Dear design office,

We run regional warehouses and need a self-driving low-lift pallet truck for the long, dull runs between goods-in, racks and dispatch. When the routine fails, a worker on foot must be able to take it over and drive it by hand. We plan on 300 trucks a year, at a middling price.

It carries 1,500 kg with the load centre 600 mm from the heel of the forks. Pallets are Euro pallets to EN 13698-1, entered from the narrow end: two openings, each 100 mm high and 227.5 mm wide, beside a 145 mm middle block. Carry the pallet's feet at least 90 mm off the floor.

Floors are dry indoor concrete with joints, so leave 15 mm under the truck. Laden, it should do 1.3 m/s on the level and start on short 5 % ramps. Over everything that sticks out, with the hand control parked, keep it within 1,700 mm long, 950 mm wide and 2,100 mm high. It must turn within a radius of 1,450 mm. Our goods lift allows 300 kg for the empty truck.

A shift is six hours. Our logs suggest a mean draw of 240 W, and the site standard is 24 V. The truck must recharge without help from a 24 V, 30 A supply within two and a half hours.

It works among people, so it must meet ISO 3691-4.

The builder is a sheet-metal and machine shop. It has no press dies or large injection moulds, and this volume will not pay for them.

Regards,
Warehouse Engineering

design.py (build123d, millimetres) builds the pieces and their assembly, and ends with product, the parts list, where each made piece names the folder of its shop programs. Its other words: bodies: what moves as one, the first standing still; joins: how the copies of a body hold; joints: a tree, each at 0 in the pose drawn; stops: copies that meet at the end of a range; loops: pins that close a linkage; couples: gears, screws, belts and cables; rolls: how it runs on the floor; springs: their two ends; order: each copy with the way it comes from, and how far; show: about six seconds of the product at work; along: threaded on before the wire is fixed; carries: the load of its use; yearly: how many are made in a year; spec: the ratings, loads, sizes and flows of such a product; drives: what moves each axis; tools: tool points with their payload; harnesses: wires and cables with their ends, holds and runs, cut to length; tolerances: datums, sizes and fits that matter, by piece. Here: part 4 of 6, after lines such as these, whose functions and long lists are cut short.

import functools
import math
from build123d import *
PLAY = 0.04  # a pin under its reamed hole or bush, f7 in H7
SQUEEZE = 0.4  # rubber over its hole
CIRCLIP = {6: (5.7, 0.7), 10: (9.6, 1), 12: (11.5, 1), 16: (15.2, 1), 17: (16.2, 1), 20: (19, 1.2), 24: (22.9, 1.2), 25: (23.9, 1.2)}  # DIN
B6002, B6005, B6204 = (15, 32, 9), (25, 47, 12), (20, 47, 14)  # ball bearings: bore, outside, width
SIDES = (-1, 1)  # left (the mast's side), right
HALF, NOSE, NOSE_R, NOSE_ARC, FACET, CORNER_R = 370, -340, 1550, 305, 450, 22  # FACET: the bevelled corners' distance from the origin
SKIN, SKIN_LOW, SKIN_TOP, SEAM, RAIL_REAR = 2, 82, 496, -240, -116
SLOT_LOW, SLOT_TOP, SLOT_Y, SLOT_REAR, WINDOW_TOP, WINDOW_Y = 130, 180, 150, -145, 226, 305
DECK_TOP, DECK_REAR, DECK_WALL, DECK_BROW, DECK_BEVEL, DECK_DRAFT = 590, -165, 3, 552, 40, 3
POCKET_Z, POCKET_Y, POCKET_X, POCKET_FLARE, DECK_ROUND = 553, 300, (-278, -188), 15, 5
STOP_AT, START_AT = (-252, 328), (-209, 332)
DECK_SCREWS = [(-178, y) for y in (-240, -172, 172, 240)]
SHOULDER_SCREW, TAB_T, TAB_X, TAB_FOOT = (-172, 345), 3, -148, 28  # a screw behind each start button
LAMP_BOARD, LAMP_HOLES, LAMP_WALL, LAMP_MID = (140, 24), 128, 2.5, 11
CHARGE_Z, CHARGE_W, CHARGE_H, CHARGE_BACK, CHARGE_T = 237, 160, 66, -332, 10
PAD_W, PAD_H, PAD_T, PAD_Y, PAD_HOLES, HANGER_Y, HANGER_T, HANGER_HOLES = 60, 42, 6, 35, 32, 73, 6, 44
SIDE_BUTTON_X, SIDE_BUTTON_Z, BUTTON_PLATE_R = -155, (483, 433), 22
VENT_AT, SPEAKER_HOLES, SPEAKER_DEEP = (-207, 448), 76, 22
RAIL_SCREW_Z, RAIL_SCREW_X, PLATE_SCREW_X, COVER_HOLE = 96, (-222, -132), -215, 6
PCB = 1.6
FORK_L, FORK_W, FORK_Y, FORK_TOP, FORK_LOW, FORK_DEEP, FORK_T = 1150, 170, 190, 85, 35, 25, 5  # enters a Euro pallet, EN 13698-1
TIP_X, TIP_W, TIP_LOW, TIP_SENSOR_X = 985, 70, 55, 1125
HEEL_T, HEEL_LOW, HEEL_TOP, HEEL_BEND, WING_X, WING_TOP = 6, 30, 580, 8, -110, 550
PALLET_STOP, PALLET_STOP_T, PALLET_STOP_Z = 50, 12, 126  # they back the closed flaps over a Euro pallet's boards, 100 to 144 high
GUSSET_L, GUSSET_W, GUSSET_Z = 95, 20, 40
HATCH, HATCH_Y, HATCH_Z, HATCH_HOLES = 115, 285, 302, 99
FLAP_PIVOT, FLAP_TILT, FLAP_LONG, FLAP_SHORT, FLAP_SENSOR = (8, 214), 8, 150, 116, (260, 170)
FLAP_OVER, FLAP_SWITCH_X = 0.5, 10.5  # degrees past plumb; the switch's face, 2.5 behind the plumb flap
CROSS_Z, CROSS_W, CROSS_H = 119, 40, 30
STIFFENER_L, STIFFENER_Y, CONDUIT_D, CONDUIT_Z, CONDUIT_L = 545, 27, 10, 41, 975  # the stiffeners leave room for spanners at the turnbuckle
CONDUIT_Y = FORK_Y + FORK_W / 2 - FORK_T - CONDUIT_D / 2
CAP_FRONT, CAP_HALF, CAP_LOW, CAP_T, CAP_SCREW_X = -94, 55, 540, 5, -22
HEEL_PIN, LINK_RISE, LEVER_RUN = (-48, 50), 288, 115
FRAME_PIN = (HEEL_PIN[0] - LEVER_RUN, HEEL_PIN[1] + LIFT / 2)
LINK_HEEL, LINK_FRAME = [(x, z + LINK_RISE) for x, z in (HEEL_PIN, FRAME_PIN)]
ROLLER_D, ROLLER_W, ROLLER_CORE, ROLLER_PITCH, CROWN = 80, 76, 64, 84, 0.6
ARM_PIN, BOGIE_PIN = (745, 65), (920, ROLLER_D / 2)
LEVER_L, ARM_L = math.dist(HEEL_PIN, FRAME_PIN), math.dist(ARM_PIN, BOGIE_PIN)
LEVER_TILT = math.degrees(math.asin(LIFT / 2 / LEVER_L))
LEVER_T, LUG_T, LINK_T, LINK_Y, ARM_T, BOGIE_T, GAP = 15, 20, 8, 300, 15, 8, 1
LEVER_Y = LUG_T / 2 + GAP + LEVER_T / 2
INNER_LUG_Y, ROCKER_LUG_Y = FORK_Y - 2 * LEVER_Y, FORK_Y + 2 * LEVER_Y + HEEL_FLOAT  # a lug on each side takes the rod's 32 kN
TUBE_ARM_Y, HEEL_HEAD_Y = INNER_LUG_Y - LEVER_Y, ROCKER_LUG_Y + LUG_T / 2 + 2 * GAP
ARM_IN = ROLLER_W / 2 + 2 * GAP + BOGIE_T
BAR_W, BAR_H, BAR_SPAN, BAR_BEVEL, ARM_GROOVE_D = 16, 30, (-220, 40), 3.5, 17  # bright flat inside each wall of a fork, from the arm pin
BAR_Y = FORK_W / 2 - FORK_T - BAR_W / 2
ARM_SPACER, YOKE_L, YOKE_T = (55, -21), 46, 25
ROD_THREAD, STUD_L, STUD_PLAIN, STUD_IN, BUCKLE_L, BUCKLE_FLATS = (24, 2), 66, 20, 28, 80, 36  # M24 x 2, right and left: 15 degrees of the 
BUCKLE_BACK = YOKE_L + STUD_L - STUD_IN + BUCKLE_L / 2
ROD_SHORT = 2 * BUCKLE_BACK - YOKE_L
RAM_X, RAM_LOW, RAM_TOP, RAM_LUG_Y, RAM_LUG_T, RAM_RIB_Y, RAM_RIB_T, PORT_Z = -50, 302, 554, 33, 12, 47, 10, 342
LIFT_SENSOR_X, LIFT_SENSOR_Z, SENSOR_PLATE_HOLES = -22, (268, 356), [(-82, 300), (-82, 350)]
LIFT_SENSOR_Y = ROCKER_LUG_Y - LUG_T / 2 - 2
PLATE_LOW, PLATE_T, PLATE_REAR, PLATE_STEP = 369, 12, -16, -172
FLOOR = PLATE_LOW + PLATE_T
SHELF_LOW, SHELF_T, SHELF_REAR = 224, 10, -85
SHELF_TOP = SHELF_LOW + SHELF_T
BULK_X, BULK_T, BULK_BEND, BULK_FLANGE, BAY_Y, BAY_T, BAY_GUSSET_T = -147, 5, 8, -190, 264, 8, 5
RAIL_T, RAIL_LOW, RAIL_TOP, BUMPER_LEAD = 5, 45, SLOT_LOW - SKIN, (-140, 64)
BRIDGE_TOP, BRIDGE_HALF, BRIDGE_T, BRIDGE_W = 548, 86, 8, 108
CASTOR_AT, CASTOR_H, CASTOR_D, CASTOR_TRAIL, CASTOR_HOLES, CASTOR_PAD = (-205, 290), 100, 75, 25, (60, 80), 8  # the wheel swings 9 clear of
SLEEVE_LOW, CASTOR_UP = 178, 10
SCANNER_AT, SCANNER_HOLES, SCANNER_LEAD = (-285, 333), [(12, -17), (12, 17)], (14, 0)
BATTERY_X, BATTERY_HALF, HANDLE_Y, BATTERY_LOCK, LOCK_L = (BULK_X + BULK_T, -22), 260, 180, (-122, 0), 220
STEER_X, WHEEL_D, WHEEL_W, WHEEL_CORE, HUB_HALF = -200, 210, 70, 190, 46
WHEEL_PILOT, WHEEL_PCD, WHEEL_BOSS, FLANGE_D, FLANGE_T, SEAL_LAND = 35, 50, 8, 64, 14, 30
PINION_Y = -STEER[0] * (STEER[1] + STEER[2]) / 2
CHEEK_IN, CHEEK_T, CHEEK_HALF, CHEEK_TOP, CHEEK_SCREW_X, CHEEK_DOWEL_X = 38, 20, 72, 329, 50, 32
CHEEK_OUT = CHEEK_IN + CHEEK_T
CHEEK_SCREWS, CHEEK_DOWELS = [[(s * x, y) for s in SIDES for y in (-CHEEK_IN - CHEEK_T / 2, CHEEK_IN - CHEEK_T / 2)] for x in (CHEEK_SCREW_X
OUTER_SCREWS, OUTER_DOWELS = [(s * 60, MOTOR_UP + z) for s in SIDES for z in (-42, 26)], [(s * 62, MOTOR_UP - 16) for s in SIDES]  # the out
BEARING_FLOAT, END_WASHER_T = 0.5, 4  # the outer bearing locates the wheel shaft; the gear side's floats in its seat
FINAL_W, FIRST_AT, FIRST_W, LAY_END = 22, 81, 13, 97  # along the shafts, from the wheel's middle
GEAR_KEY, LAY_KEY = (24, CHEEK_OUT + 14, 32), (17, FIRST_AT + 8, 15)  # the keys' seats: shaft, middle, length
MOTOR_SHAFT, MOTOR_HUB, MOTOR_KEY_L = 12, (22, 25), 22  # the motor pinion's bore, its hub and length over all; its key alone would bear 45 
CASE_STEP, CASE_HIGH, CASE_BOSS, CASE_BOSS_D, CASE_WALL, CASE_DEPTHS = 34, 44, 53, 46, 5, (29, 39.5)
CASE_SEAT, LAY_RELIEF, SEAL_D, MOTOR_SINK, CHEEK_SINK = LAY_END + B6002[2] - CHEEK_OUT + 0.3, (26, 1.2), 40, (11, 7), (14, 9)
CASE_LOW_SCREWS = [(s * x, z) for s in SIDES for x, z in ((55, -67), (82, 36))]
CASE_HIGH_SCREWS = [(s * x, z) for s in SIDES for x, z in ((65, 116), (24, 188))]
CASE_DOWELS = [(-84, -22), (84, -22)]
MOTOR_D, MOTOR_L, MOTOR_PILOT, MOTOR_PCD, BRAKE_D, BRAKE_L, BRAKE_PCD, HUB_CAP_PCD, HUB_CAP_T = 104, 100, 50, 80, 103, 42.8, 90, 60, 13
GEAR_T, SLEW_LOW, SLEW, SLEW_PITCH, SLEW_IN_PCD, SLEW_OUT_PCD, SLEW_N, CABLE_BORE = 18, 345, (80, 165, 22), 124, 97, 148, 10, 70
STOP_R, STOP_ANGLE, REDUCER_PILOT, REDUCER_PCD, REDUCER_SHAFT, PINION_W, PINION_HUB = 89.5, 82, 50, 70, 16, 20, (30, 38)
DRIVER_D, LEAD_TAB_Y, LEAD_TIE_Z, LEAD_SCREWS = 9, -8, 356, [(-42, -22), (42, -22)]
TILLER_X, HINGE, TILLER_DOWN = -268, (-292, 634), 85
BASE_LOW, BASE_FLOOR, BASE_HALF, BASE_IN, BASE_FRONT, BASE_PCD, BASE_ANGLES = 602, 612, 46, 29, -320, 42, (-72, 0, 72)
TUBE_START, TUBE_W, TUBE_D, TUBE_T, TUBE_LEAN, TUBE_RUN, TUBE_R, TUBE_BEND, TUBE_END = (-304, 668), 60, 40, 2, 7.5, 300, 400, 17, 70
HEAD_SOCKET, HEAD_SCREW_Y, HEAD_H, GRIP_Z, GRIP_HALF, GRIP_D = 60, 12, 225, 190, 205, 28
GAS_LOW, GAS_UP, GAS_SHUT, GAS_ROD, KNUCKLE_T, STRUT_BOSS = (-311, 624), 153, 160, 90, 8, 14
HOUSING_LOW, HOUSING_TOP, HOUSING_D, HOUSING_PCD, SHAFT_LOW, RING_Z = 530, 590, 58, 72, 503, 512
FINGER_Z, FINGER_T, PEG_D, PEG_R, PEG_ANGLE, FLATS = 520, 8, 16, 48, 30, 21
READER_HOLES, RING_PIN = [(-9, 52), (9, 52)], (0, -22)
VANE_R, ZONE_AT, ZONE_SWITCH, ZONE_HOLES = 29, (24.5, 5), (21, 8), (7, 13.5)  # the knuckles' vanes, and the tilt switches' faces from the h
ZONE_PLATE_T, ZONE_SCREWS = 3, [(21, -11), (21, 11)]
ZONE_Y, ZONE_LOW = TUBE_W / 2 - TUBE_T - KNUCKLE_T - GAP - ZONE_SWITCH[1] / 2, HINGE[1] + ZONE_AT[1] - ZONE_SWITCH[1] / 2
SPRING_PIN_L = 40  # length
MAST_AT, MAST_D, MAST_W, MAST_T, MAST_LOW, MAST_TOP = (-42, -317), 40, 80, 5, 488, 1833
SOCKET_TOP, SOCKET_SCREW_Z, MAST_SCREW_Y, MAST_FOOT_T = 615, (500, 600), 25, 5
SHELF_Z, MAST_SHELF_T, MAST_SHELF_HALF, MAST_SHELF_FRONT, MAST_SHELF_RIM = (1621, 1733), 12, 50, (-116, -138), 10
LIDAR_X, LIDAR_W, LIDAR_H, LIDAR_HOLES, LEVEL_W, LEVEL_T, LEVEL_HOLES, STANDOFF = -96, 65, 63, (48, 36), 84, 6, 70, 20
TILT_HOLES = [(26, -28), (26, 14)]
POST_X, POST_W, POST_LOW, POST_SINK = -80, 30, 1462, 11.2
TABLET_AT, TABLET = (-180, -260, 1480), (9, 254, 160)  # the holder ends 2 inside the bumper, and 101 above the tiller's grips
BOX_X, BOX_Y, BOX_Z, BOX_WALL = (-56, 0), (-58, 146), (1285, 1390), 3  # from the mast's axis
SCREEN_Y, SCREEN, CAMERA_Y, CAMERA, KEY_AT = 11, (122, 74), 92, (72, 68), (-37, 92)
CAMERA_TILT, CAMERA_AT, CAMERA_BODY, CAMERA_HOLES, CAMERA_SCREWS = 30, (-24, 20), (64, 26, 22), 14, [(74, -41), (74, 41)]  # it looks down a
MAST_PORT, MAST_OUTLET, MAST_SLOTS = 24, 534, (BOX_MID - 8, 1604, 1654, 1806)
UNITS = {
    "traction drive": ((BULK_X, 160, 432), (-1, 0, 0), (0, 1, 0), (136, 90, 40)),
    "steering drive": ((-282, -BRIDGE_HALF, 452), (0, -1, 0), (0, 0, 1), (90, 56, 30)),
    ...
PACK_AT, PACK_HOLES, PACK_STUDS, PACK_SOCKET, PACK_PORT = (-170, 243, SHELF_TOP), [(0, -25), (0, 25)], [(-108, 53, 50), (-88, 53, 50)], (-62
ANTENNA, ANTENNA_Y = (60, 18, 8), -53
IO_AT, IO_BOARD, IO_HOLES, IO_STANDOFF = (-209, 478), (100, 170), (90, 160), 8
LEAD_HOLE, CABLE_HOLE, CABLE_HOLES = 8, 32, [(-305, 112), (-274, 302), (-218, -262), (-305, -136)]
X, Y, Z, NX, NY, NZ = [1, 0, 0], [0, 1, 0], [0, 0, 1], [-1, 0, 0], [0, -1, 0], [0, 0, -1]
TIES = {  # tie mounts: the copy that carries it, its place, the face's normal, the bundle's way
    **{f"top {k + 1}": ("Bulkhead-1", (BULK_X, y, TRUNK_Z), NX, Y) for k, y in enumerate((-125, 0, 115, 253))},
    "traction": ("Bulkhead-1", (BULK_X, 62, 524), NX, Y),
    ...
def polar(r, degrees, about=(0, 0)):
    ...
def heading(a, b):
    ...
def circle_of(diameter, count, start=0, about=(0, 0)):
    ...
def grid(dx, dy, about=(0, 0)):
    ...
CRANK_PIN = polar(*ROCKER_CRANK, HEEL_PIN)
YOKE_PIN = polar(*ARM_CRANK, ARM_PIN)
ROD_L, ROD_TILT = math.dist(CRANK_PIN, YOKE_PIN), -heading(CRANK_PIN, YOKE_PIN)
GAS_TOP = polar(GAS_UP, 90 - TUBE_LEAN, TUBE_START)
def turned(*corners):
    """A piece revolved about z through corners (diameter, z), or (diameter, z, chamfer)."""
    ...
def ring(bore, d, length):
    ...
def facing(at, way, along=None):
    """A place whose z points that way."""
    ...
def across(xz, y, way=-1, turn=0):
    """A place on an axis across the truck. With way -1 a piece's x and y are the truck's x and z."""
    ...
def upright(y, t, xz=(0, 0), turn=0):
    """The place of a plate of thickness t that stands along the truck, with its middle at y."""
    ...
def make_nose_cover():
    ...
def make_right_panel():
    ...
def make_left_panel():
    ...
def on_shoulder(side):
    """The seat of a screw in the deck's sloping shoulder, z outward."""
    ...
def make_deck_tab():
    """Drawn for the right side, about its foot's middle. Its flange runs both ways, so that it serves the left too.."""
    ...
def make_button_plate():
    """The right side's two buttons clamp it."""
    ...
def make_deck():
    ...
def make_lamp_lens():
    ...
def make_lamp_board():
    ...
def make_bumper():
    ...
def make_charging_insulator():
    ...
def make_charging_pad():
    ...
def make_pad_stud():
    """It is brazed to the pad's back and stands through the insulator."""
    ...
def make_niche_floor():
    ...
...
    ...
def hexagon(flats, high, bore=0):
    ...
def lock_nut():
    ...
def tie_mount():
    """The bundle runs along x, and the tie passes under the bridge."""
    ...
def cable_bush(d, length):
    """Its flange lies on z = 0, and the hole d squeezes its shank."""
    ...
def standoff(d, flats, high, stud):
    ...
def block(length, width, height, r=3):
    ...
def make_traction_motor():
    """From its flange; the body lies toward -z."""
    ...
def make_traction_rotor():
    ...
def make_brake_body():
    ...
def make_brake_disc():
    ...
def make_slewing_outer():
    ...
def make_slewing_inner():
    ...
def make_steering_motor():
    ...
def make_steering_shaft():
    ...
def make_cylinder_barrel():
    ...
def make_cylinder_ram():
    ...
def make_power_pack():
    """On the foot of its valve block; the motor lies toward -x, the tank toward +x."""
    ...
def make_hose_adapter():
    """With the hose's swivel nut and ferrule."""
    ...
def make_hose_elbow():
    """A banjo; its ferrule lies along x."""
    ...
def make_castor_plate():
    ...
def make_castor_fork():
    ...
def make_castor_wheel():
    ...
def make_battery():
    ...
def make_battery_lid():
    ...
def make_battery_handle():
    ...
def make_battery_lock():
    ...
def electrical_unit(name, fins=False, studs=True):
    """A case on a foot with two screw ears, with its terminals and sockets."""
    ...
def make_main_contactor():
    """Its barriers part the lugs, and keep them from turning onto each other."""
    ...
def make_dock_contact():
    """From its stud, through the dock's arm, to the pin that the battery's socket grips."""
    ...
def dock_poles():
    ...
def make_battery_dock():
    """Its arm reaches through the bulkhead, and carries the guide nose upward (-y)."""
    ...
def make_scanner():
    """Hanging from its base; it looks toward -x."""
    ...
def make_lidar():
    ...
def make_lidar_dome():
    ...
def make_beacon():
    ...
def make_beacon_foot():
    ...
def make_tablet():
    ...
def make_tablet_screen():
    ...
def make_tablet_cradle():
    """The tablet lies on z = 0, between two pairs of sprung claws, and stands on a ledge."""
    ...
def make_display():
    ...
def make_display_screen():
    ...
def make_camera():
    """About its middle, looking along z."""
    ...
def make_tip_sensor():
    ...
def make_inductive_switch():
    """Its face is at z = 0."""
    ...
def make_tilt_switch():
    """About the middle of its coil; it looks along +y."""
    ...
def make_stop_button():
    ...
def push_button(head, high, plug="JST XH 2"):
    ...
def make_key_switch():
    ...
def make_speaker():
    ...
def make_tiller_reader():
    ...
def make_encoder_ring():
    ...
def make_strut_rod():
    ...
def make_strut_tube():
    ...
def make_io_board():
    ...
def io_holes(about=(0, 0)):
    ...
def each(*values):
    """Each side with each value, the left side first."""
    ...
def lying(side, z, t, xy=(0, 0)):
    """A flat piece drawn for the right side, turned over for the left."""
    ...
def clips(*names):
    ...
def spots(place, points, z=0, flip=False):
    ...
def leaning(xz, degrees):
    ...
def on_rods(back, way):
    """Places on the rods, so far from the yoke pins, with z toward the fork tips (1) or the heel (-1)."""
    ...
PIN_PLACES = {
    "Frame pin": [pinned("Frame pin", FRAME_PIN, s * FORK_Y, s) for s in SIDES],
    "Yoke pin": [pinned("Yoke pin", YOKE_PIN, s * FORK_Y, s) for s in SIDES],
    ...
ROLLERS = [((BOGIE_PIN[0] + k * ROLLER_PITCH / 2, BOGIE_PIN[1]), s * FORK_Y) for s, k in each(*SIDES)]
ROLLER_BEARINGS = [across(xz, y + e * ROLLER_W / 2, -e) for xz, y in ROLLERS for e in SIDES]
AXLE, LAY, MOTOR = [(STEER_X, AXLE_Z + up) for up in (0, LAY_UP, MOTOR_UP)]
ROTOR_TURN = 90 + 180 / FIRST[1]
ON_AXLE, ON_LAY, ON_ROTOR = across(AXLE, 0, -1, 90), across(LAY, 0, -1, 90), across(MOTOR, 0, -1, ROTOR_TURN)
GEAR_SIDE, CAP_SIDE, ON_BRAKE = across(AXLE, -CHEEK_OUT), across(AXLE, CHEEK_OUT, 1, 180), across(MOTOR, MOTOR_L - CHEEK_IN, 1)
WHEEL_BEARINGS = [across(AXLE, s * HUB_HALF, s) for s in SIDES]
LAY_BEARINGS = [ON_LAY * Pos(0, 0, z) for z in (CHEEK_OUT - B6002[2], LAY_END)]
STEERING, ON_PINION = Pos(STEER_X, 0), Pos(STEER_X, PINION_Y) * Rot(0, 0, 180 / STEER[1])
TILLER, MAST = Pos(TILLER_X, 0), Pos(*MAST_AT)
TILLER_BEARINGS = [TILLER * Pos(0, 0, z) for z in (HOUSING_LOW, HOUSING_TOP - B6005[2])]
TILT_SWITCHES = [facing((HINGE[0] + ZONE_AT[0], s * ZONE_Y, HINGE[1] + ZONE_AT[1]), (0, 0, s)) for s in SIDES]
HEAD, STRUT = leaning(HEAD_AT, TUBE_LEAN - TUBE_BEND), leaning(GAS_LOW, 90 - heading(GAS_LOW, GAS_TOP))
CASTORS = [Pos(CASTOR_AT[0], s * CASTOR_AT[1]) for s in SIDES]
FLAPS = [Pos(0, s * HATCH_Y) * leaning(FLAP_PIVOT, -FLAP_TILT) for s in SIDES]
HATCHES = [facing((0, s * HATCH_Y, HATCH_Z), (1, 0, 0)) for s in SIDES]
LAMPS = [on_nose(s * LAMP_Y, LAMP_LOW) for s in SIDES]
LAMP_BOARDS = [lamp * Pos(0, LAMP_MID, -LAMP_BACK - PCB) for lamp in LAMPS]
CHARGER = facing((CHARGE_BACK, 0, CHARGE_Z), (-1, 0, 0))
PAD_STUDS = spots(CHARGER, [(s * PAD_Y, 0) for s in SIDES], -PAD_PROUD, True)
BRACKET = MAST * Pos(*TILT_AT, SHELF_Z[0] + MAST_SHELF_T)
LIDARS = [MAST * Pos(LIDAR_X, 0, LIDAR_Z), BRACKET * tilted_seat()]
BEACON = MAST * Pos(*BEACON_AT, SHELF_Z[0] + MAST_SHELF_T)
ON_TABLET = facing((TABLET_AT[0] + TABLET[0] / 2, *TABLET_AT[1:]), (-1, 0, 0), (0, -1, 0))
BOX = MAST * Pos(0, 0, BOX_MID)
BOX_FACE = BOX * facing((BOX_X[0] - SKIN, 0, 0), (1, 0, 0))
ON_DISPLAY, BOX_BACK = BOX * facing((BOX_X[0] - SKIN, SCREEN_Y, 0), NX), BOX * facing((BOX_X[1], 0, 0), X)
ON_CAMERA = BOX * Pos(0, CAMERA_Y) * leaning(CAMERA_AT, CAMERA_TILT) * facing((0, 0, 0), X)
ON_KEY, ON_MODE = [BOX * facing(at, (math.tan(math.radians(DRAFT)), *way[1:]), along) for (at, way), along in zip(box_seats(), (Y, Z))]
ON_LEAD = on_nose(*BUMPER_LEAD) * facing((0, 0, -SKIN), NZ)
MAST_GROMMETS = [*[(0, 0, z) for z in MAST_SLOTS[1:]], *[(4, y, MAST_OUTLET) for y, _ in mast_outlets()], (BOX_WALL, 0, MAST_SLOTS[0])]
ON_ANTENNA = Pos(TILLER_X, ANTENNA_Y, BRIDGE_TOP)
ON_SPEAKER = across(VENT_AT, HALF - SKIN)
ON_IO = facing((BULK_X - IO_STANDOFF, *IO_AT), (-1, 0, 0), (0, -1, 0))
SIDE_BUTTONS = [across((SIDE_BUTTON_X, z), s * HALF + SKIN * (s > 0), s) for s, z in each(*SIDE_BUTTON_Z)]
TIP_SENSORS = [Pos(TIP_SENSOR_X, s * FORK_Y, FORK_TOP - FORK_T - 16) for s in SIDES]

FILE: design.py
ON_ELBOW = Pos(*PACK_AT) * facing(PACK_PORT, NY) * Rot(0, 0, heading((PACK_AT[0] + PACK_PORT[0], PACK_AT[2] + PACK_PORT[2]), (RAM_X, PORT_Z)))
ON_ADAPTER = across((RAM_X, PORT_Z), 26, 1)
SENSOR_PLATE = across((0, 0), -FORK_Y - LUG_T / 2)
SWITCHES = [
    *[facing((FLAP_SWITCH_X, s * FLAP_SENSOR[0], FLAP_SENSOR[1]), (1, 0, 0)) for s in SIDES],
    *[across((LIFT_SENSOR_X, z), -LIFT_SENSOR_Y) for z in LIFT_SENSOR_Z],
    facing((STEER_X - STOP_R, 0, SLEW_LOW + 16), (0, 0, -1)),
]

if __name__ == "__main__":
    def copies(piece, places):
        return [place * piece for place in places]

    def unit(name, fins=False):
        return unit_place(name) * electrical_unit(name, fins)

    assembly = Compound(children=[
        Pos(0, 0, PLATE_LOW) * make_main_plate(),  # Main plate-1
        *copies(make_frame_cheek(), [upright(s * FORK_Y, LUG_T) for s in SIDES]),  # Frame cheek
        *copies(make_corner_shelf(), [lying(s, SHELF_LOW, SHELF_T) for s in SIDES]),  # Corner shelf
        *copies(make_castor_sleeve(), [at * Pos(0, 0, SLEEVE_LOW) for at in CASTORS]),  # Castor sleeve
        Location() * make_skirt_rail(),  # Skirt rail-1
        *copies(make_cylinder_lug(), [upright(s * RAM_LUG_Y, RAM_LUG_T) for s in SIDES]),  # Cylinder lug
        *copies(make_link_lug(), [upright(s * LINK_Y, LUG_T) for s in SIDES]),  # Link lug
        Location() * make_bulkhead(),  # Bulkhead-1
        *copies(make_bay_wall(), [upright(s * (BAY_Y + BAY_T / 2), BAY_T) for s in SIDES]),  # Bay wall
        *copies(make_bay_gusset(), [facing((PLATE_REAR - BAY_GUSSET_T * (s < 0), s * BAY_Y, FLOOR), (-s, 0, 0), (0, -s, 0)) for s in SIDES]),  # Bay gusset
        TILLER * make_tiller_bridge(),  # Tiller bridge-1
        *copies(make_charging_hanger(), [facing((CHARGE_BACK, s * HANGER_Y, CHARGE_Z), (1, 0, 0)) for s in SIDES]),  # Charging hanger
        *copies(wrapped_bush(25, 28, 20), [upright(s * y, LUG_T, xz) for y, xz in ((FORK_Y, FRAME_PIN), (ROCKER_LUG_Y, HEEL_PIN), (INNER_LUG_Y, HEEL_PIN)) for s in SIDES]),  # Rocker bush
        *copies(wrapped_bush(20, 23, 20), [upright(s * LINK_Y, LUG_T, xz) for xz in (LINK_FRAME, LINK_HEEL) for s in SIDES]),  # Link bush
        *copies(wrapped_bush(25, 28, 20), [at * Pos(0, 0, z) for at in CASTORS for z in (SLEEVE_LOW, SHELF_TOP - 20)]),  # Castor bush

        Location() * make_heel_wall(),  # Heel wall-1
        *copies(make_fork(), [Pos(0, s * FORK_Y) for s in SIDES]),  # Fork
        *copies(make_fork_gusset(), [Pos(0, s * FORK_Y) * lying(e, GUSSET_Z, FORK_T, (0, FORK_W / 2)) for s, e in each(*SIDES)]),  # Fork gusset
        *copies(make_pallet_stop(), [facing((0, s * HATCH_Y, PALLET_STOP_Z), X) for s in SIDES]),  # Pallet stop
        *copies(make_tip_plate(), [Pos(TIP_X, s * FORK_Y, FORK_TOP - FORK_T) for s in SIDES]),  # Tip plate
        *copies(make_left_tip_side(), [Pos(TIP_X, s * FORK_Y) for s in SIDES]),  # Left tip side
        *copies(make_right_tip_side(), [Pos(TIP_X, s * FORK_Y) for s in SIDES]),  # Right tip side
        *copies(make_fork_stiffener(), [facing((0, s * FORK_Y + e * STIFFENER_Y, FORK_TOP - FORK_T - 20), X, (0, 0, -e)) for s, e in each(*SIDES)]),  # Fork stiffener
        *copies(make_fork_conduit(), [facing((0, s * CONDUIT_Y, CONDUIT_Z), (1, 0, 0)) for s in SIDES]),  # Fork conduit
        *copies(make_pivot_bar(), [facing((ARM_PIN[0], s * FORK_Y + e * BAR_Y, ARM_PIN[1]), X) for s, e in each(*SIDES)]),  # Pivot bar
        across((-HEEL_T - CROSS_W / 2, CROSS_Z), LINK_Y - LUG_T / 2) * make_cross_tube(),  # Cross tube-1
        *copies(make_rocker_lug(), [upright(s * ROCKER_LUG_Y, LUG_T) for s in SIDES]),  # Rocker lug
        *copies(make_inner_lug(), [upright(s * INNER_LUG_Y, LUG_T) for s in SIDES]),  # Inner lug
        *copies(make_link_rib(), [upright(s * LINK_Y, LUG_T) for s in SIDES]),  # Link rib
        *copies(make_cylinder_rib(), [upright(s * RAM_RIB_Y, RAM_RIB_T) for s in SIDES]),  # Cylinder rib
        *copies(make_flap_lug(), [upright(s * HATCH_Y + e * (HATCH / 2 + 3), 5, FLAP_PIVOT) for s, e in each(*SIDES)]),  # Flap lug
        FLAPS[0] * make_left_flap(),  # Left flap-1
        FLAPS[1] * make_right_flap(),  # Right flap-1
        *copies(make_flap_tube(), [upright(s * HATCH_Y, HATCH, FLAP_PIVOT) for s in SIDES]),  # Flap tube
        *copies(dowel(6, 20), [across(FLAP_PIVOT, s * HATCH_Y + e * (HATCH / 2 + 5.5), -e) for s, e in each(*SIDES)]),  # Flap pin
        *copies(make_flap_spring(), [facing((0, s * FLAP_SENSOR[0], FLAP_SENSOR[1]), (1, 0, 0)) for s in SIDES]),  # Flap spring
        *copies(make_heel_cover(), HATCHES),  # Heel cover
        *copies(button_screw(4, 8), [p for at in HATCHES for p in spots(at, grid(HATCH_HOLES, HATCH_HOLES), SKIN)]),  # Heel cover screw
        Pos(0, 0, HEEL_TOP - CAP_T) * make_cap_top(),  # Cap top-1
        Pos(0, 0, CAP_LOW) * make_cap_skirt(),  # Cap skirt-1
        *copies(button_screw(5, 12), [Pos(CAP_SCREW_X, s * RAM_RIB_Y, HEEL_TOP) for s in SIDES]),  # Cap screw
        *copies(make_tip_sensor(), TIP_SENSORS),  # Tip sensor
        *copies(cap_screw(4, 20), [p for at in TIP_SENSORS for p in spots(at, [(0, -12), (0, 12)], 0, True)]),  # Tip sensor screw
        SENSOR_PLATE * make_sensor_plate(),  # Sensor plate-1
        *copies(cap_screw(6, 16), spots(SENSOR_PLATE, SENSOR_PLATE_HOLES, 5)),  # Sensor plate screw
        *copies(make_inductive_switch(), SWITCHES),  # Inductive switch
        *copies(hexagon(17, 4, 12), [at * Pos(0, 0, z) for at, z in zip(SWITCHES, 2 * [-FLAP_SWITCH_X - HEEL_T - 4] + 2 * [FORK_Y + LUG_T / 2 - LIFT_SENSOR_Y - 4] + [-24])]),  # Switch nut

        *copies(make_rocker_lever(), [upright(s * FORK_Y + e * LEVER_Y, LEVER_T, HEEL_PIN) for s, e in each(*SIDES)]),  # Rocker lever
        *copies(make_tube_arm(), [upright(s * TUBE_ARM_Y, LEVER_T, HEEL_PIN) for s in SIDES]),  # Tube arm
        across(HEEL_PIN, TUBE_ARM_Y - LEVER_T / 2) * make_rocker_tube(),  # Rocker tube-1

        *copies(make_lever_spacer(), [upright(s * y, LUG_T + 2 * GAP, polar(LEVER_L / 2, 180 - LEVER_TILT, xz)) for y, xz in ((FORK_Y, HEEL_PIN), (LINK_Y, LINK_HEEL), (INNER_LUG_Y, HEEL_PIN)) for s in SIDES]),  # Lever spacer
        *copies(make_heel_pin(), [across(HEEL_PIN, s * HEEL_HEAD_Y, -s) for s in SIDES]),  # Heel pin
        *copies(make_spring_pin_pin(), [Pos(HEEL_PIN[0], s * TUBE_ARM_Y, HEEL_PIN[1] + SPRING_PIN_L / 2) for s in SIDES]),  # Heel cross pin
        *copies(ring(25.1, 35, GAP), [across(HEEL_PIN, s * (FORK_Y + LEVER_Y + LEVER_T / 2), s) for s in SIDES]),  # Heel shim
        *copies(make_upper_link(), [upright(s * LINK_Y + e * (LUG_T / 2 + GAP + LINK_T / 2), LINK_T, LINK_FRAME, -LEVER_TILT) for s, e in each(*SIDES)]),  # Upper link
        *copies(make_pull_rod(), [upright(s * FORK_Y, LUG_T, CRANK_PIN, -ROD_TILT) for s in SIDES]),  # Pull rod
        *copies(make_rod_stud(), on_rods(ROD_SHORT, 1)),  # Rod stud
        *copies(make_yoke_stud(), on_rods(YOKE_L, -1)),  # Yoke stud
        *copies(Rot(0, 0, 30) * make_turnbuckle(), on_rods(BUCKLE_BACK, -1)),  # Turnbuckle
        *copies(Rot(0, 0, 30) * hexagon(BUCKLE_FLATS, 12, ROD_THREAD[0]), on_rods(BUCKLE_BACK + BUCKLE_L / 2, -1)),  # Rod lock nut
        *copies(Rot(0, 0, 30) * hexagon(BUCKLE_FLATS, 12, ROD_THREAD[0]), on_rods(BUCKLE_BACK - BUCKLE_L / 2, 1)),  # Yoke lock nut
        *copies(make_rod_yoke(), [Pos(0, s * FORK_Y) * leaning(YOKE_PIN, ROD_TILT) for s in SIDES]),  # Rod yoke
        *copies(wrapped_bush(20, 23, 15), [upright(s * FORK_Y + e * LEVER_Y, LEVER_T, CRANK_PIN) for s, e in each(*SIDES)]),  # Crank bush
        *copies(wrapped_bush(16, 18, 20), [across(YOKE_PIN, s * FORK_Y + e * (ARM_IN - GAP), -e) for s, e in each(*SIDES)]),  # Yoke bush
        *copies(make_roller_arm(), [upright(s * FORK_Y + e * (ARM_IN + ARM_T / 2), ARM_T, ARM_PIN) for s, e in each(*SIDES)]),  # Roller arm
        *copies(wrapped_bush(20, 23, 15), [across(xz, s * FORK_Y + e * ARM_IN, e) for s, e in each(*SIDES) for xz in (ARM_PIN, BOGIE_PIN)]),  # Arm bush
        *copies(make_arm_spacer(), [across(ARM_PIN, s * FORK_Y) * Pos(*ARM_SPACER) for s in SIDES]),  # Arm spacer
        *copies(button_screw(8, 30), [Pos(ARM_SPACER[0], 0, ARM_SPACER[1]) * across(ARM_PIN, s * FORK_Y + e * (ARM_IN + ARM_T), e) for s, e in each(*SIDES)]),  # Arm screw
        *copies(make_arm_pin(), [across(ARM_PIN, s * FORK_Y) for s in SIDES]),  # Arm pin
        *copies(set_screw(5, 8), [facing((ARM_PIN[0], s * (FORK_Y - BAR_Y), ARM_PIN[1] - ARM_GROOVE_D / 2 - 8), NZ) for s in SIDES]),  # Arm pin set screw
        *copies(make_bogie_plate(), [across(BOGIE_PIN, s * FORK_Y + e * (ROLLER_W / 2 + GAP), e) for s, e in each(*SIDES)]),  # Bogie plate
        *copies(make_bogie_stub(), [across(BOGIE_PIN, s * FORK_Y + e * (ARM_IN - GAP), e) for s, e in each(*SIDES)]),  # Bogie stub
        *copies(make_roller_axle(), [across(*at) for at in ROLLERS]),  # Roller axle
        *copies(set_screw(4, 8), [facing((x + k * ((16 - PLAY) / 2 + 8), y + e * (ROLLER_W / 2 + GAP + BOGIE_T / 2), z), (k, 0, 0)) for ((x, z), y), k in zip(ROLLERS, 2 * SIDES) for e in SIDES]),  # Axle set screw
        *copies(make_roller_core(), [across(*at) for at in ROLLERS]),  # Roller core
        *copies(make_roller_tyre(), [across(*at) for at in ROLLERS]),  # Roller tyre
        *copies(inner_ring(*B6204), ROLLER_BEARINGS),  # Roller bearing inner
        *copies(outer_ring(*B6204), ROLLER_BEARINGS),  # Roller bearing outer
        *copies(ring(20.1, 28, 0.5), [at * Pos(0, 0, -0.5) for at in ROLLER_BEARINGS]),  # Roller shim
        *copies(make_frame_pin(), PIN_PLACES["Frame pin"]),  # Frame pin
        *copies(make_crank_pin(), [across(CRANK_PIN, s * FORK_Y) for s in SIDES]),  # Crank pin
        *copies(make_yoke_pin(), PIN_PLACES["Yoke pin"]),  # Yoke pin
        *copies(make_link_pin(), PIN_PLACES["Link pin"]),  # Link pin
        *copies(make_ram_pin(), PIN_PLACES["Ram pin"]),  # Ram pin
        *copies(make_barrel_pin(), PIN_PLACES["Barrel pin"]),  # Barrel pin
        *copies(circlip(25), clips("Frame pin")),  # Frame pin circlip
        *copies(circlip(16), clips("Yoke pin", "Tiller pin")),  # Circlip 16
        *copies(circlip(20), clips("Link pin", "Ram pin", "Barrel pin")),  # Circlip 20
        Pos(RAM_X, 0, RAM_LOW) * make_cylinder_barrel(),  # Cylinder barrel-1
        Pos(RAM_X, 0, RAM_LOW) * make_cylinder_ram(),  # Cylinder ram-1
        Pos(*PACK_AT) * make_power_pack(),  # Power pack-1
        ON_ELBOW * make_hose_elbow(),  # Hose elbow-1
        ON_ADAPTER * make_hose_adapter(),  # Hose adapter-1
        *copies(cap_screw(8, 20), spots(Pos(*PACK_AT), PACK_HOLES, -SHELF_T, True)),  # Pack screw

        across(AXLE, -CHEEK_IN) * make_gear_cheek(),  # Gear cheek-1
        across(AXLE, CHEEK_IN) * make_cheek_hanger(),  # Cheek hanger-1
        across(AXLE, CHEEK_IN, 1, 180) * make_outer_cheek(),  # Outer cheek-1
        *copies(dowel(6, 20), spots(CAP_SIDE, OUTER_DOWELS, -CHEEK_T - 12)),  # Hanger dowel
        *copies(cap_screw(8, 35), spots(CAP_SIDE, OUTER_SCREWS)),  # Outer cheek screw
        ON_AXLE * make_wheel_shaft(),  # Wheel shaft-1
        ON_AXLE * make_wheel_hub(),  # Wheel hub-1
        ON_AXLE * make_drive_tyre(),  # Drive tyre-1
        *copies(cap_screw(8, 30), spots(ON_AXLE, circle_of(WHEEL_PCD, 6), -WHEEL_BOSS, True)),  # Wheel screw
        CAP_SIDE * make_end_washer(),  # End washer-1
        CAP_SIDE * Pos(0, 0, END_WASHER_T) * button_screw(8, 16),  # End screw-1
        *copies(inner_ring(*B6005), WHEEL_BEARINGS),  # Wheel bearing inner
        *copies(outer_ring(*B6005), WHEEL_BEARINGS),  # Wheel bearing outer
        across(AXLE, -CHEEK_IN) * turned((30, 0), (SEAL_D + SQUEEZE / 2, 0), (SEAL_D + SQUEEZE / 2, 7), (37, 7), (37, 2), (32, 2), (32, 6), (30, 6)),  # Shaft seal-1
        across(LAY, -CHEEK_IN) * turned((0, 0), (LAY_RELIEF[0] + SQUEEZE / 2, 0), (LAY_RELIEF[0] + SQUEEZE / 2, 6.5), (22, 6.5), (22, 2), (0, 2)),  # Sealing cap-1
        ON_AXLE * square_key(*GEAR_KEY, 20),  # Final gear key-1
        *copies(make_support_ring(), [GEAR_SIDE, TILLER * Pos(0, 0, FINGER_Z + FINGER_T)]),  # Support ring
        ON_AXLE * Pos(0, 0, CHEEK_OUT + 2) * make_final_gear(),  # Final gear-1
        ON_AXLE * Pos(0, 0, CHEEK_OUT + FINAL_W + 0.2) * circlip(GEAR_KEY[0]),  # Final gear circlip-1
        ON_LAY * make_layshaft(),  # Layshaft-1
        ON_LAY * square_key(*LAY_KEY, 10),  # First gear key-1
        ON_LAY * Pos(0, 0, FIRST_AT) * make_first_gear(),  # First gear-1
        ON_LAY * Pos(0, 0, FIRST_AT + FIRST_W + 0.1) * circlip(17),  # First gear circlip-1
        *copies(inner_ring(*B6002), LAY_BEARINGS),  # Layshaft bearing inner
        *copies(outer_ring(*B6002), LAY_BEARINGS),  # Layshaft bearing outer
        across(MOTOR, -CHEEK_IN) * make_traction_motor(),  # Traction motor-1
        ON_ROTOR * Pos(0, 0, CHEEK_IN) * make_traction_rotor(),  # Traction rotor-1
        ON_ROTOR * Pos(0, 0, FIRST_AT + FIRST_W) * Rot(180, 0, 0) * make_motor_pinion(),  # Motor pinion-1
        ON_ROTOR * Pos(0, 0, FIRST_AT + FIRST_W) * circlip(MOTOR_SHAFT),  # Motor pinion circlip-1
        *copies(cap_screw(6, 25), spots(across(MOTOR, -CHEEK_OUT), circle_of(MOTOR_PCD, 4), -MOTOR_SINK[1])),  # Motor screw
        ON_BRAKE * make_brake_body(),  # Brake body-1
        ON_BRAKE * Rot(0, 0, -ROTOR_TURN) * make_brake_disc(),  # Brake disc-1
        *copies(cap_screw(5, 50), spots(ON_BRAKE, circle_of(BRAKE_PCD, 3, 90), BRAKE_L)),  # Brake screw
        GEAR_SIDE * make_gear_case(),  # Gear case-1
        *copies(dowel(6, 20), spots(GEAR_SIDE, CASE_DOWELS, -10)),  # Case dowel
        *copies(cap_screw(6, 45), spots(GEAR_SIDE, CASE_LOW_SCREWS, CASE_STEP)),  # Short case screw
        *copies(cap_screw(6, 55), spots(GEAR_SIDE, CASE_HIGH_SCREWS, CASE_HIGH)),  # Long case screw
        CAP_SIDE * make_hub_cap(),  # Hub cap-1
        *copies(cap_screw(5, 20), spots(CAP_SIDE, circle_of(HUB_CAP_PCD, 3, 90), HUB_CAP_T)),  # Hub cap screw
        STEERING * Pos(0, 0, CHEEK_TOP) * make_steering_gear(),  # Steering gear-1
        STEERING * Pos(0, 0, CHEEK_TOP) * make_lead_bracket(),  # Lead bracket-1
        *copies(button_screw(4, 8), spots(STEERING, LEAD_SCREWS, CHEEK_TOP - SKIN, True)),  # Lead bracket screw
        *copies(dowel(6, 20), spots(STEERING, CHEEK_DOWELS, CHEEK_TOP - 9)),  # Cheek dowel
        *copies(cap_screw(8, 20), spots(STEERING, CHEEK_SCREWS, SLEW_LOW - CHEEK_SINK[1])),  # Cheek screw
        STEERING * Pos(0, 0, SLEW_LOW) * make_slewing_outer(),  # Slewing bearing outer-1
        STEERING * Pos(0, 0, SLEW_LOW) * make_slewing_inner(),  # Slewing bearing inner-1
        STEERING * Pos(0, 0, SLEW_LOW + SLEW[2]) * make_slewing_shim(),  # Slewing shim-1
        *copies(cap_screw(5, 25), spots(STEERING, circle_of(SLEW_OUT_PCD, SLEW_N, 18), SLEW_LOW + SLEW[2] - 5.4)),  # Outer race screw
        *copies(cap_screw(5, 25), spots(STEERING, circle_of(SLEW_IN_PCD, SLEW_N, 18), FLOOR)),  # Inner race screw
        STEERING * Pos(-STOP_R, 0, CHEEK_TOP) * dowel(8, 30),  # Steering gear pin-1
        *copies(dowel(10, 26), spots(STEERING, [polar(STOP_R, s * STOP_ANGLE) for s in SIDES], FLOOR - 26)),  # Steering stop pin
        Pos(STEER_X, PINION_Y, FLOOR) * make_steering_motor(),  # Steering motor-1
        ON_PINION * Pos(0, 0, FLOOR) * make_steering_shaft(),  # Steering motor shaft-1
        ON_PINION * Pos(0, 0, CHEEK_TOP - 1) * make_steering_pinion(),  # Steering pinion-1
        ON_PINION * Pos(0, 0, CHEEK_TOP - 2) * circlip(REDUCER_SHAFT),  # Steering pinion circlip-1
        *copies(cap_screw(5, 16), spots(Pos(STEER_X, PINION_Y), circle_of(REDUCER_PCD, 4, 45), FLOOR + 8)),  # Reducer screw

        *copies(make_castor_pad(), [lying(s, CASTOR_H, CASTOR_PAD, CASTOR_AT) for s in SIDES]),  # Castor pad
        *copies(make_castor_post(), [at * Pos(0, 0, CASTOR_H + CASTOR_PAD) for at in CASTORS]),  # Castor post
        *copies(make_castor_spring(), [at * Pos(0, 0, CASTOR_H + CASTOR_PAD) for at in CASTORS]),  # Castor spring
        *copies(circlip(25), [at * Pos(0, 0, SHELF_TOP) * Rot(0, 0, 90) for at in CASTORS]),  # Castor circlip
        *copies(make_castor_plate(), [at * Pos(0, 0, CASTOR_H) for at in CASTORS]),  # Castor plate
        *copies(make_castor_fork(), [at * Pos(0, 0, CASTOR_H) for at in CASTORS]),  # Castor fork
        *copies(make_castor_wheel(), [at * across((CASTOR_TRAIL, CASTOR_D / 2), 0) for at in CASTORS]),  # Castor wheel
        *copies(button_screw(8, 12), [p for at in CASTORS for p in spots(at, grid(*CASTOR_HOLES), CASTOR_H - 4, True)]),  # Castor screw

        TILLER * Pos(0, 0, HOUSING_LOW) * make_tiller_housing(),  # Tiller housing-1
        *copies(cap_screw(5, 12), spots(TILLER, circle_of(HOUSING_PCD, 4, 45), BRIDGE_TOP + 6)),  # Housing screw
        *copies(inner_ring(*B6005), TILLER_BEARINGS),  # Tiller bearing inner
        *copies(outer_ring(*B6005), TILLER_BEARINGS),  # Tiller bearing outer
        TILLER * Pos(0, 0, HOUSING_TOP) * make_drag_ring(),  # Drag ring-1
        TILLER * Pos(0, 0, BASE_LOW) * make_tiller_shaft(),  # Tiller shaft-1
        TILLER * Pos(0, 0, HOUSING_LOW + B6005[2]) * make_tiller_spacer(),  # Tiller spacer-1
        TILLER * Pos(0, 0, FINGER_Z) * make_stop_finger(),  # Stop finger-1
        *copies(make_stop_peg(), spots(TILLER, [polar(PEG_R, a) for a in (PEG_ANGLE, 180 - PEG_ANGLE)], FINGER_Z)),  # Stop peg
        TILLER * Pos(0, 0, RING_Z) * make_encoder_ring(),  # Tiller encoder ring-1
        TILLER * Pos(*RING_PIN, FINGER_Z - 5) * dowel(4, 12),  # Encoder ring pin-1
        TILLER * Pos(0, 0, RING_Z - 6) * lock_nut(),  # Tiller lock nut-1
        TILLER * Pos(0, 0, BRIDGE_TOP - BRIDGE_T) * make_tiller_reader(),  # Tiller encoder reader-1
        *copies(cap_screw(4, 16), spots(TILLER, READER_HOLES, BRIDGE_TOP)),  # Reader screw
        TILLER * Pos(0, 0, BASE_LOW) * make_tiller_base(),  # Tiller base-1
        *copies(cap_screw(6, 16), spots(TILLER, [polar(BASE_PCD / 2, a) for a in BASE_ANGLES], BASE_FLOOR)),  # Tiller base screw
        TILLER * Pos(0, 0, ZONE_LOW - ZONE_PLATE_T) * make_tilt_plate(),  # Tilt plate-1
        *copies(make_tilt_switch(), TILT_SWITCHES),  # Tilt switch
        *copies(button_screw(3, 12), spots(TILLER, tilt_switch_holes(), ZONE_LOW + ZONE_SWITCH[1])),  # Tilt switch screw
        *copies(button_screw(3, 8), spots(TILLER, ZONE_SCREWS, ZONE_LOW)),  # Tilt plate screw
        *copies(wrapped_bush(16, 18, 15), [across(HINGE, s * BASE_HALF, -s) for s in SIDES]),  # Tiller bush
        leaning(TUBE_START, TUBE_LEAN) * make_tiller_tube(),  # Tiller tube-1
        HEAD * facing((TUBE_D / 2 - TUBE_T, 0, HEAD_SOCKET / 2), NX) * make_head_nut_plate(),  # Head nut plate-1
        *copies(make_strut_boss(), [across(GAS_TOP, s * TUBE_W / 2, -s) for s in SIDES]),  # Strut boss
        *copies(make_tiller_knuckle(), [upright(s * (TUBE_W / 2 - TUBE_T - KNUCKLE_T / 2), KNUCKLE_T, HINGE) for s in SIDES]),  # Tiller knuckle
        *copies(make_tiller_pin(), PIN_PLACES["Tiller pin"]),  # Tiller pin
        STRUT * make_strut_rod(),  # Gas spring rod-1
        STRUT * make_strut_tube(),  # Gas spring tube-1
        across(GAS_LOW, 14) * dowel(8, 28),  # Strut dowel-1
        *copies(make_strut_pin(), PIN_PLACES["Strut pin"]),  # Strut pin
        *copies(circlip(10), clips("Strut pin")),  # Strut pin circlip
        HEAD * make_tiller_head(),  # Tiller head-1
        HEAD * Pos(0, 0, HEAD_H) * make_belly_button(),  # Belly button-1
        HEAD * Pos(0, 0, GRIP_Z) * make_throttle(),  # Throttle-1
        *copies(make_lift_key(), [HEAD * Pos(0, s * 90, 104.9) * Rot(-31 * s, 0, 90) for s in SIDES]),  # Lift key
        *copies(button_screw(4, 10), [HEAD * facing((TUBE_D / 2 + 4, s * HEAD_SCREW_Y, HEAD_SOCKET / 2), (1, 0, 0)) for s in SIDES]),  # Head screw

        MAST * Pos(0, 0, MAST_LOW) * make_mast(),  # Mast-1
        MAST * Pos(1, 0, MAST_LOW) * make_mast_socket(),  # Mast socket-1
        MAST * Pos(1, 0, MAST_LOW - MAST_FOOT_T) * make_mast_foot(),  # Mast foot-1
        *copies(dowel(8, 10), [MAST * facing((-MAST_D / 2 - 4.5, 0, z), X) for z in SOCKET_SCREW_Z]),  # Mast dowel
        *copies(cap_screw(5, 10), [MAST * facing((-MAST_D / 2 - 4, s * MAST_SCREW_Y, z), (-1, 0, 0)) for s, z in each(*SOCKET_SCREW_Z)]),  # Mast screw
        MAST * Pos(0, 0, MAST_TOP) * make_mast_plug(),  # Mast plug-1
        MAST * Pos(0, 0, SHELF_Z[0]) * make_lower_shelf(),  # Lower shelf-1
        MAST * Pos(0, 0, SHELF_Z[1]) * make_upper_shelf(),  # Upper shelf-1
        *copies(button_screw(5, 16), [MAST * facing((MAST_D / 2 + MAST_SHELF_RIM, s * MAST_SCREW_Y, z + MAST_SHELF_T / 2), (1, 0, 0)) for s, z in each(*SHELF_Z)]),  # Shelf screw
        *copies(standoff(5, 8, STANDOFF, 12), [p for k in (2, 1) for p in spots(LIDARS[0], grid(LEVEL_HOLES, LEVEL_HOLES), -k * (STANDOFF + LEVEL_T))]),  # Lidar standoff
        *copies(make_levelling_plate(), [LIDARS[0] * Pos(0, 0, -LEVEL_T - k * (STANDOFF + LEVEL_T)) for k in (1, 0)]),  # Levelling plate
        *copies(cap_screw(5, 12), spots(LIDARS[0], grid(LEVEL_HOLES, LEVEL_HOLES))),  # Levelling screw
        BRACKET * make_lidar_bracket(),  # Lidar bracket-1
        *copies(cap_screw(5, 20), spots(BRACKET, TILT_HOLES, -MAST_SHELF_T, True)),  # Bracket screw
        *copies(hexagon(8, 4.7, 5), spots(BRACKET, TILT_HOLES, 3)),  # Bracket nut
        *copies(make_lidar(), LIDARS),  # Lidar
        *copies(make_lidar_dome(), LIDARS),  # Lidar window
        *copies(cap_screw(3, 10), [p for at, t in zip(LIDARS, (LEVEL_T, 3)) for p in spots(at, grid(*LIDAR_HOLES), -t, True)]),  # Lidar screw
        BEACON * make_beacon_foot(),  # Beacon foot-1
        BEACON * make_beacon(),  # Beacon-1
        MAST * Pos(POST_X, 0, POST_LOW) * make_tablet_post(),  # Tablet post-1
        *copies(sunk_screw(5, 20), spots(MAST, [(POST_X, s * 7) for s in SIDES], SHELF_Z[0] + MAST_SHELF_T)),  # Post screw
        ON_TABLET * make_tablet_cradle(),  # Tablet cradle-1
        *copies(cap_screw(5, 40), [MAST * facing((POST_X + POST_W / 2, 0, TABLET_AT[2] + s * 9), (1, 0, 0)) for s in SIDES]),  # Cradle screw
        ON_TABLET * make_tablet(),  # Tablet-1
        ON_TABLET * Pos(0, 0, TABLET[0] - 1) * make_tablet_screen(),  # Tablet screen-1
        BOX * make_display_box(),  # Display box-1
        *copies(button_screw(5, 8), [BOX * facing((-MAST_D / 2 - BOX_WALL, y, z), (-1, 0, 0)) for y, z in grid(2 * MAST_SCREW_Y, 60)]),  # Box screw
        BOX_FACE * make_display_face(),  # Display face-1
        *copies(tapping_screw(), spots(BOX_FACE, box_corners(), 0, True)),  # Face screw
        ON_DISPLAY * make_display(),  # Display-1
        ON_DISPLAY * make_display_screen(),  # Display screen-1
        ON_CAMERA * make_camera(),  # Pallet camera-1
        BOX * make_camera_bracket(),  # Camera bracket-1
        BOX_BACK * Pos(CAMERA_Y, 0) * make_camera_window(),  # Camera window-1
        *copies(button_screw(3, 8), spots(ON_CAMERA * facing((-CAMERA_BODY[0] / 2 - 3, 0, 0), NX), circle_of(CAMERA_HOLES, 2)) + spots(BOX_BACK, CAMERA_SCREWS)),  # Camera screw
        *copies(button_screw(4, 8), spots(ON_DISPLAY, [(0, -43), (0, 43)])),  # Module screw
        ON_KEY * make_key_switch(),  # Key switch-1
        ON_MODE * push_button(28, 5, "JST XH 4"),  # Mode button-1

        Pos(0, 0, FLOOR) * make_battery(),  # Battery-1
        Pos(0, 0, DECK_TOP - 4) * make_battery_lid(),  # Battery top-1
        *copies(make_battery_handle(), [Pos(sum(BATTERY_X) / 2, s * HANDLE_Y, DECK_TOP - 24) * Rot(0, 0, 90 - 90 * s) for s in SIDES]),  # Battery handle
        Pos(*BATTERY_LOCK, DECK_TOP) * make_battery_lock(),  # Battery lock-1
        unit_place("battery dock") * make_battery_dock(),  # Battery dock-1
        *copies(make_dock_contact(), spots(unit_place("battery dock"), dock_poles())),  # Dock contact
        unit("traction drive", True),  # Traction drive-1
        unit("steering drive", True),  # Steering drive-1
        unit("fuse block"),  # Fuse block-1
        unit_place("main contactor") * make_main_contactor(),  # Main contactor-1
        unit("charge relay"),  # Charge relay-1
        unit("return bar"),  # Return bar-1
        unit("safety controller"),  # Safety controller-1
        unit("converter", True),  # Converter-1
        unit("computer", True),  # Computer-1
        unit("network switch"),  # Network switch-1
        ON_ANTENNA * block(*ANTENNA),  # Antenna-1
        *copies(cap_screw(4, 10), [p for name in UNITS for p in unit_screws(name)]),  # Unit screw
        ON_IO * make_io_board(),  # IO board-1
        *copies(standoff(3, 5.5, IO_STANDOFF, 4), spots(ON_IO, io_holes(), -IO_STANDOFF)),  # Board standoff
        *copies(cap_screw(3, 6), spots(ON_IO, io_holes(), PCB)),  # Board screw
        *copies(make_scanner(), [scanner_place(s) for s in SIDES]),  # Safety scanner
        *copies(cap_screw(4, 16), [p for s in SIDES for p in spots(scanner_place(s), SCANNER_HOLES, SHELF_T)]),  # Scanner screw
        CHARGER * make_charging_insulator(),  # Charging insulator-1
        *copies(make_charging_pad(), spots(CHARGER, [(s * PAD_Y, 0) for s in SIDES], CHARGE_T + 1 - PAD_T)),  # Charging pad
        *copies(button_screw(5, 10), spots(CHARGER, [(s * PAD_Y + e * PAD_HOLES / 2, 0) for s, e in each(*SIDES)], 0, True)),  # Pad screw
        *copies(make_pad_stud(), PAD_STUDS),  # Pad stud
        *copies(ring(5.3, 10, 0.5), PAD_STUDS),  # Lug washer
        *copies(button_screw(5, 8), [at * Pos(0, 0, 0.5) for at in PAD_STUDS]),  # Lug screw
        *copies(button_screw(5, 16), spots(CHARGER, grid(2 * HANGER_Y, HANGER_HOLES), -HANGER_T, True)),  # Insulator screw

        *copies(tie_mount(), [facing(*tie[1:]) for tie in TIES.values()]),  # Tie mount
        *copies(cable_bush(CABLE_HOLE, PLATE_T), spots(Location(), CABLE_HOLES, FLOOR)),  # Plate grommet

        *copies(cable_bush(LEAD_HOLE, HEEL_T), [facing((-HEEL_T, s * CONDUIT_Y, CONDUIT_Z), NX) for s in SIDES]),  # Lead grommet
        ON_LEAD * Pos(0, 0, RAIL_T) * cable_bush(LEAD_HOLE, RAIL_T - 1),  # Bumper grommet-1
        *copies(cable_bush(MAST_PORT, 9), [MAST * facing((-MAST_D / 2 - before, y, z), NX) for before, y, z in MAST_GROMMETS]),  # Mast grommet
        *copies(make_niche_floor(), [lying(s, SLOT_LOW - SKIN, SKIN) for s in SIDES]),  # Niche floor
        *copies(make_niche_wall(), [lying(s, SLOT_LOW, SLOT_TOP - SLOT_LOW - 1) for s in SIDES]),  # Niche wall
        Location() * make_left_panel(),  # Left panel-1
        Location() * make_right_panel(),  # Right panel-1
        *copies(make_deck_tab(), [Pos(TAB_X, 0) * Rot(0, 0, 90 - 90 * s) for s in SIDES]),  # Deck tab
        upright(HALF + SKIN / 2, SKIN) * make_button_plate(),  # Button plate-1
        *copies(push_button(38, 9), SIDE_BUTTONS[:3]),  # Yellow button
        SIDE_BUTTONS[3] * push_button(30, 6),  # Reset button-1
        ON_SPEAKER * make_speaker(),  # Speaker-1
        *copies(button_screw(4, 8), spots(ON_SPEAKER, [(0, s * SPEAKER_HOLES / 2) for s in SIDES], -SKIN, True)),  # Speaker screw
        Location() * make_deck(),  # Deck-1
        *copies(button_screw(5, 8), spots(Location(), DECK_SCREWS, DECK_TOP) + [on_shoulder(s) for s in SIDES]),  # Deck screw
        *copies(make_stop_button(), [Pos(STOP_AT[0], s * STOP_AT[1], POCKET_Z) for s in SIDES]),  # Emergency stop
        *copies(push_button(30, 14), [Pos(START_AT[0], s * START_AT[1], POCKET_Z) for s in SIDES]),  # Start button
        *copies(ring(22, 28, 5), [
            *[across((SIDE_BUTTON_X, z), s * (HALF - SKIN - 5), s) for s, z in each(*SIDE_BUTTON_Z)], *[Pos(x, s * y, POCKET_Z - DECK_WALL - 5) for s, (x, y) in each(STOP_AT, START_AT)],
            *[at * Pos(0, 0, -BOX_WALL - 5) for at in (ON_KEY, ON_MODE)]]),  # Button nut
        Location() * make_nose_cover(),  # Nose cover-1
        *copies(button_screw(5, 8), cover_screw_places(RAIL_SCREW_Z, RAIL_SCREW_X) + cover_screw_places(PLATE_LOW + PLATE_T / 2, [PLATE_SCREW_X])),  # Cover screw
        *copies(make_lamp_lens(), LAMPS),  # Lamp lens
        *copies(make_lamp_board(), LAMP_BOARDS),  # Lamp board
        *copies(tapping_screw(), [p for at in LAMP_BOARDS for p in spots(at, [(s * LAMP_HOLES / 2, 0) for s in SIDES], 0, True)]),  # Lamp screw
        Location() * make_bumper(),  # Bumper edge-1
    ])


# The product

# 42CrMo4 is bought quenched and tempered. Screws and nuts that clamp metal are set with medium thread lock.
S235, S355, DC01, ALLOY, CASE, ALUMINIUM = "mild steel S235", "structural steel S355", "steel DC01", "alloy steel 42CrMo4", "case-hardening steel 16MnCr5", "aluminium 6061-T6"
BLACK, ORANGE, ZINC = "#2b2a2e paint", "#f58a1f plastic", "zinc steel"
TILLER_HEAD = "tiller head 24 V with CAN, butterfly throttle, lift keys, and a belly button with two safety contacts"
BATTERY = "lithium iron phosphate battery 24 V 60 Ah with BMS, protection and thermistor"
DOCK = "floating blind-mate battery connector 120 A with two signal pins"
TRACTION = "servo motor 24 V 1 kW, 3000 rpm, 3.2 N m, with two independent encoders"
REDUCER = "servo motor 24 V 200 W with two independent absolute encoders and planetary gearbox 40:1, 23 N m"
BRAKE = "power-off holding brake 24 V 20 W, 8 N m, with varistor and emergency release"
SLEWING = "bolted crossed roller bearing 80 x 165 x 22, static 50.9 kN"
CYLINDER = "hydraulic cylinder 40/25 x 120, single-acting, eye ends for 20 mm pins, 180 bar"
PACK = "hydraulic power pack 24 V 800 W, 160 bar, 1.5 l/min, with tank, relief, check and lowering valves"
CASTOR = "heavy-duty swivel castor, top plate 100 x 85, 75 x 32 polyurethane, 200 kg"
GAS = "gas spring with eyes 10/22, stroke 40, length 200, 1000 N"
LIDAR = "3D lidar 360 degrees, 24 V 7 W, power over Ethernet"
HANDS = [("left", -1, 1, NY), ("right", 1, 2, Y)]  # name, side, number, way outward


def made(material, finish, *names, **more):
    return {name: {"folder": name.lower().replace(" ", "_"), "material": material, "finish": finish, **more} for name in names}


def standard(what, *names, **more):
    return {name: {"bought": what, **more} for name in names}


def bought(what, material, finish, grams, *threads):
    return {"bought": what, "material": material, "finish": finish, "grams": grams, **({"threads": sum(threads, [])} if threads else {})}


def thread(d, start, end, male=False, pitch=None):
    return [{"male": male, "d": d, "pitch": pitch or {3: 0.5, 4: 0.7, 5: 0.8, 6: 1, 8: 1.25}[d], "from": list(start), "to": list(end)}]


def tapped(d, points, z0, z1):
    return sum((thread(d, (*p, z0), (*p, z1)) for p in points), [])


def shank(d, z0, z1, pitch=None):
    return thread(d, (0, 0, z0), (0, 0, z1), True, pitch)


def bush(bore, d, length):
    return bought(f"wrapped composite bush {bore} x {d} x {length}", "mild steel strip with sintered bronze and PTFE lining", "tin-plated steel", round((d * d - bore * bore) * length * 0.006))


def clip(d):
    return {**bought(f"shaft circlip DIN 471 {d} x {CIRCLIP[d][1]}", "spring steel", "blackened steel", round(d * d / 330, 1)), "flexible": True}


def the(name, *numbers):
    """Copies of a piece by number."""
    return [f"{name}-{k}" for k in numbers or (1,)]


def every(name, count, first=1):
    return the(name, *range(first, first + count))


def share(name, k, count):
    """The k-th lot of so many copies."""
    return every(name, count, (k - 1) * count + 1)


def ones(*names, k=1):
    return [f"{name}-{k}" for name in names]


def mounts(*pieces):
    """The tie mounts on those pieces."""
    return [f"Tie mount-{k + 1}" for k, tie in enumerate(TIES.values()) if tie[0].startswith(pieces)]


def rings(name, k):
    return ones(name + " inner", name + " outer", k=k)


def joined(how, first, second):
    """Each of the first copies with its partner among the second, which may be fewer."""
    return [[a, second[k * len(second) // len(first)], how] for k, a in enumerate(first)]
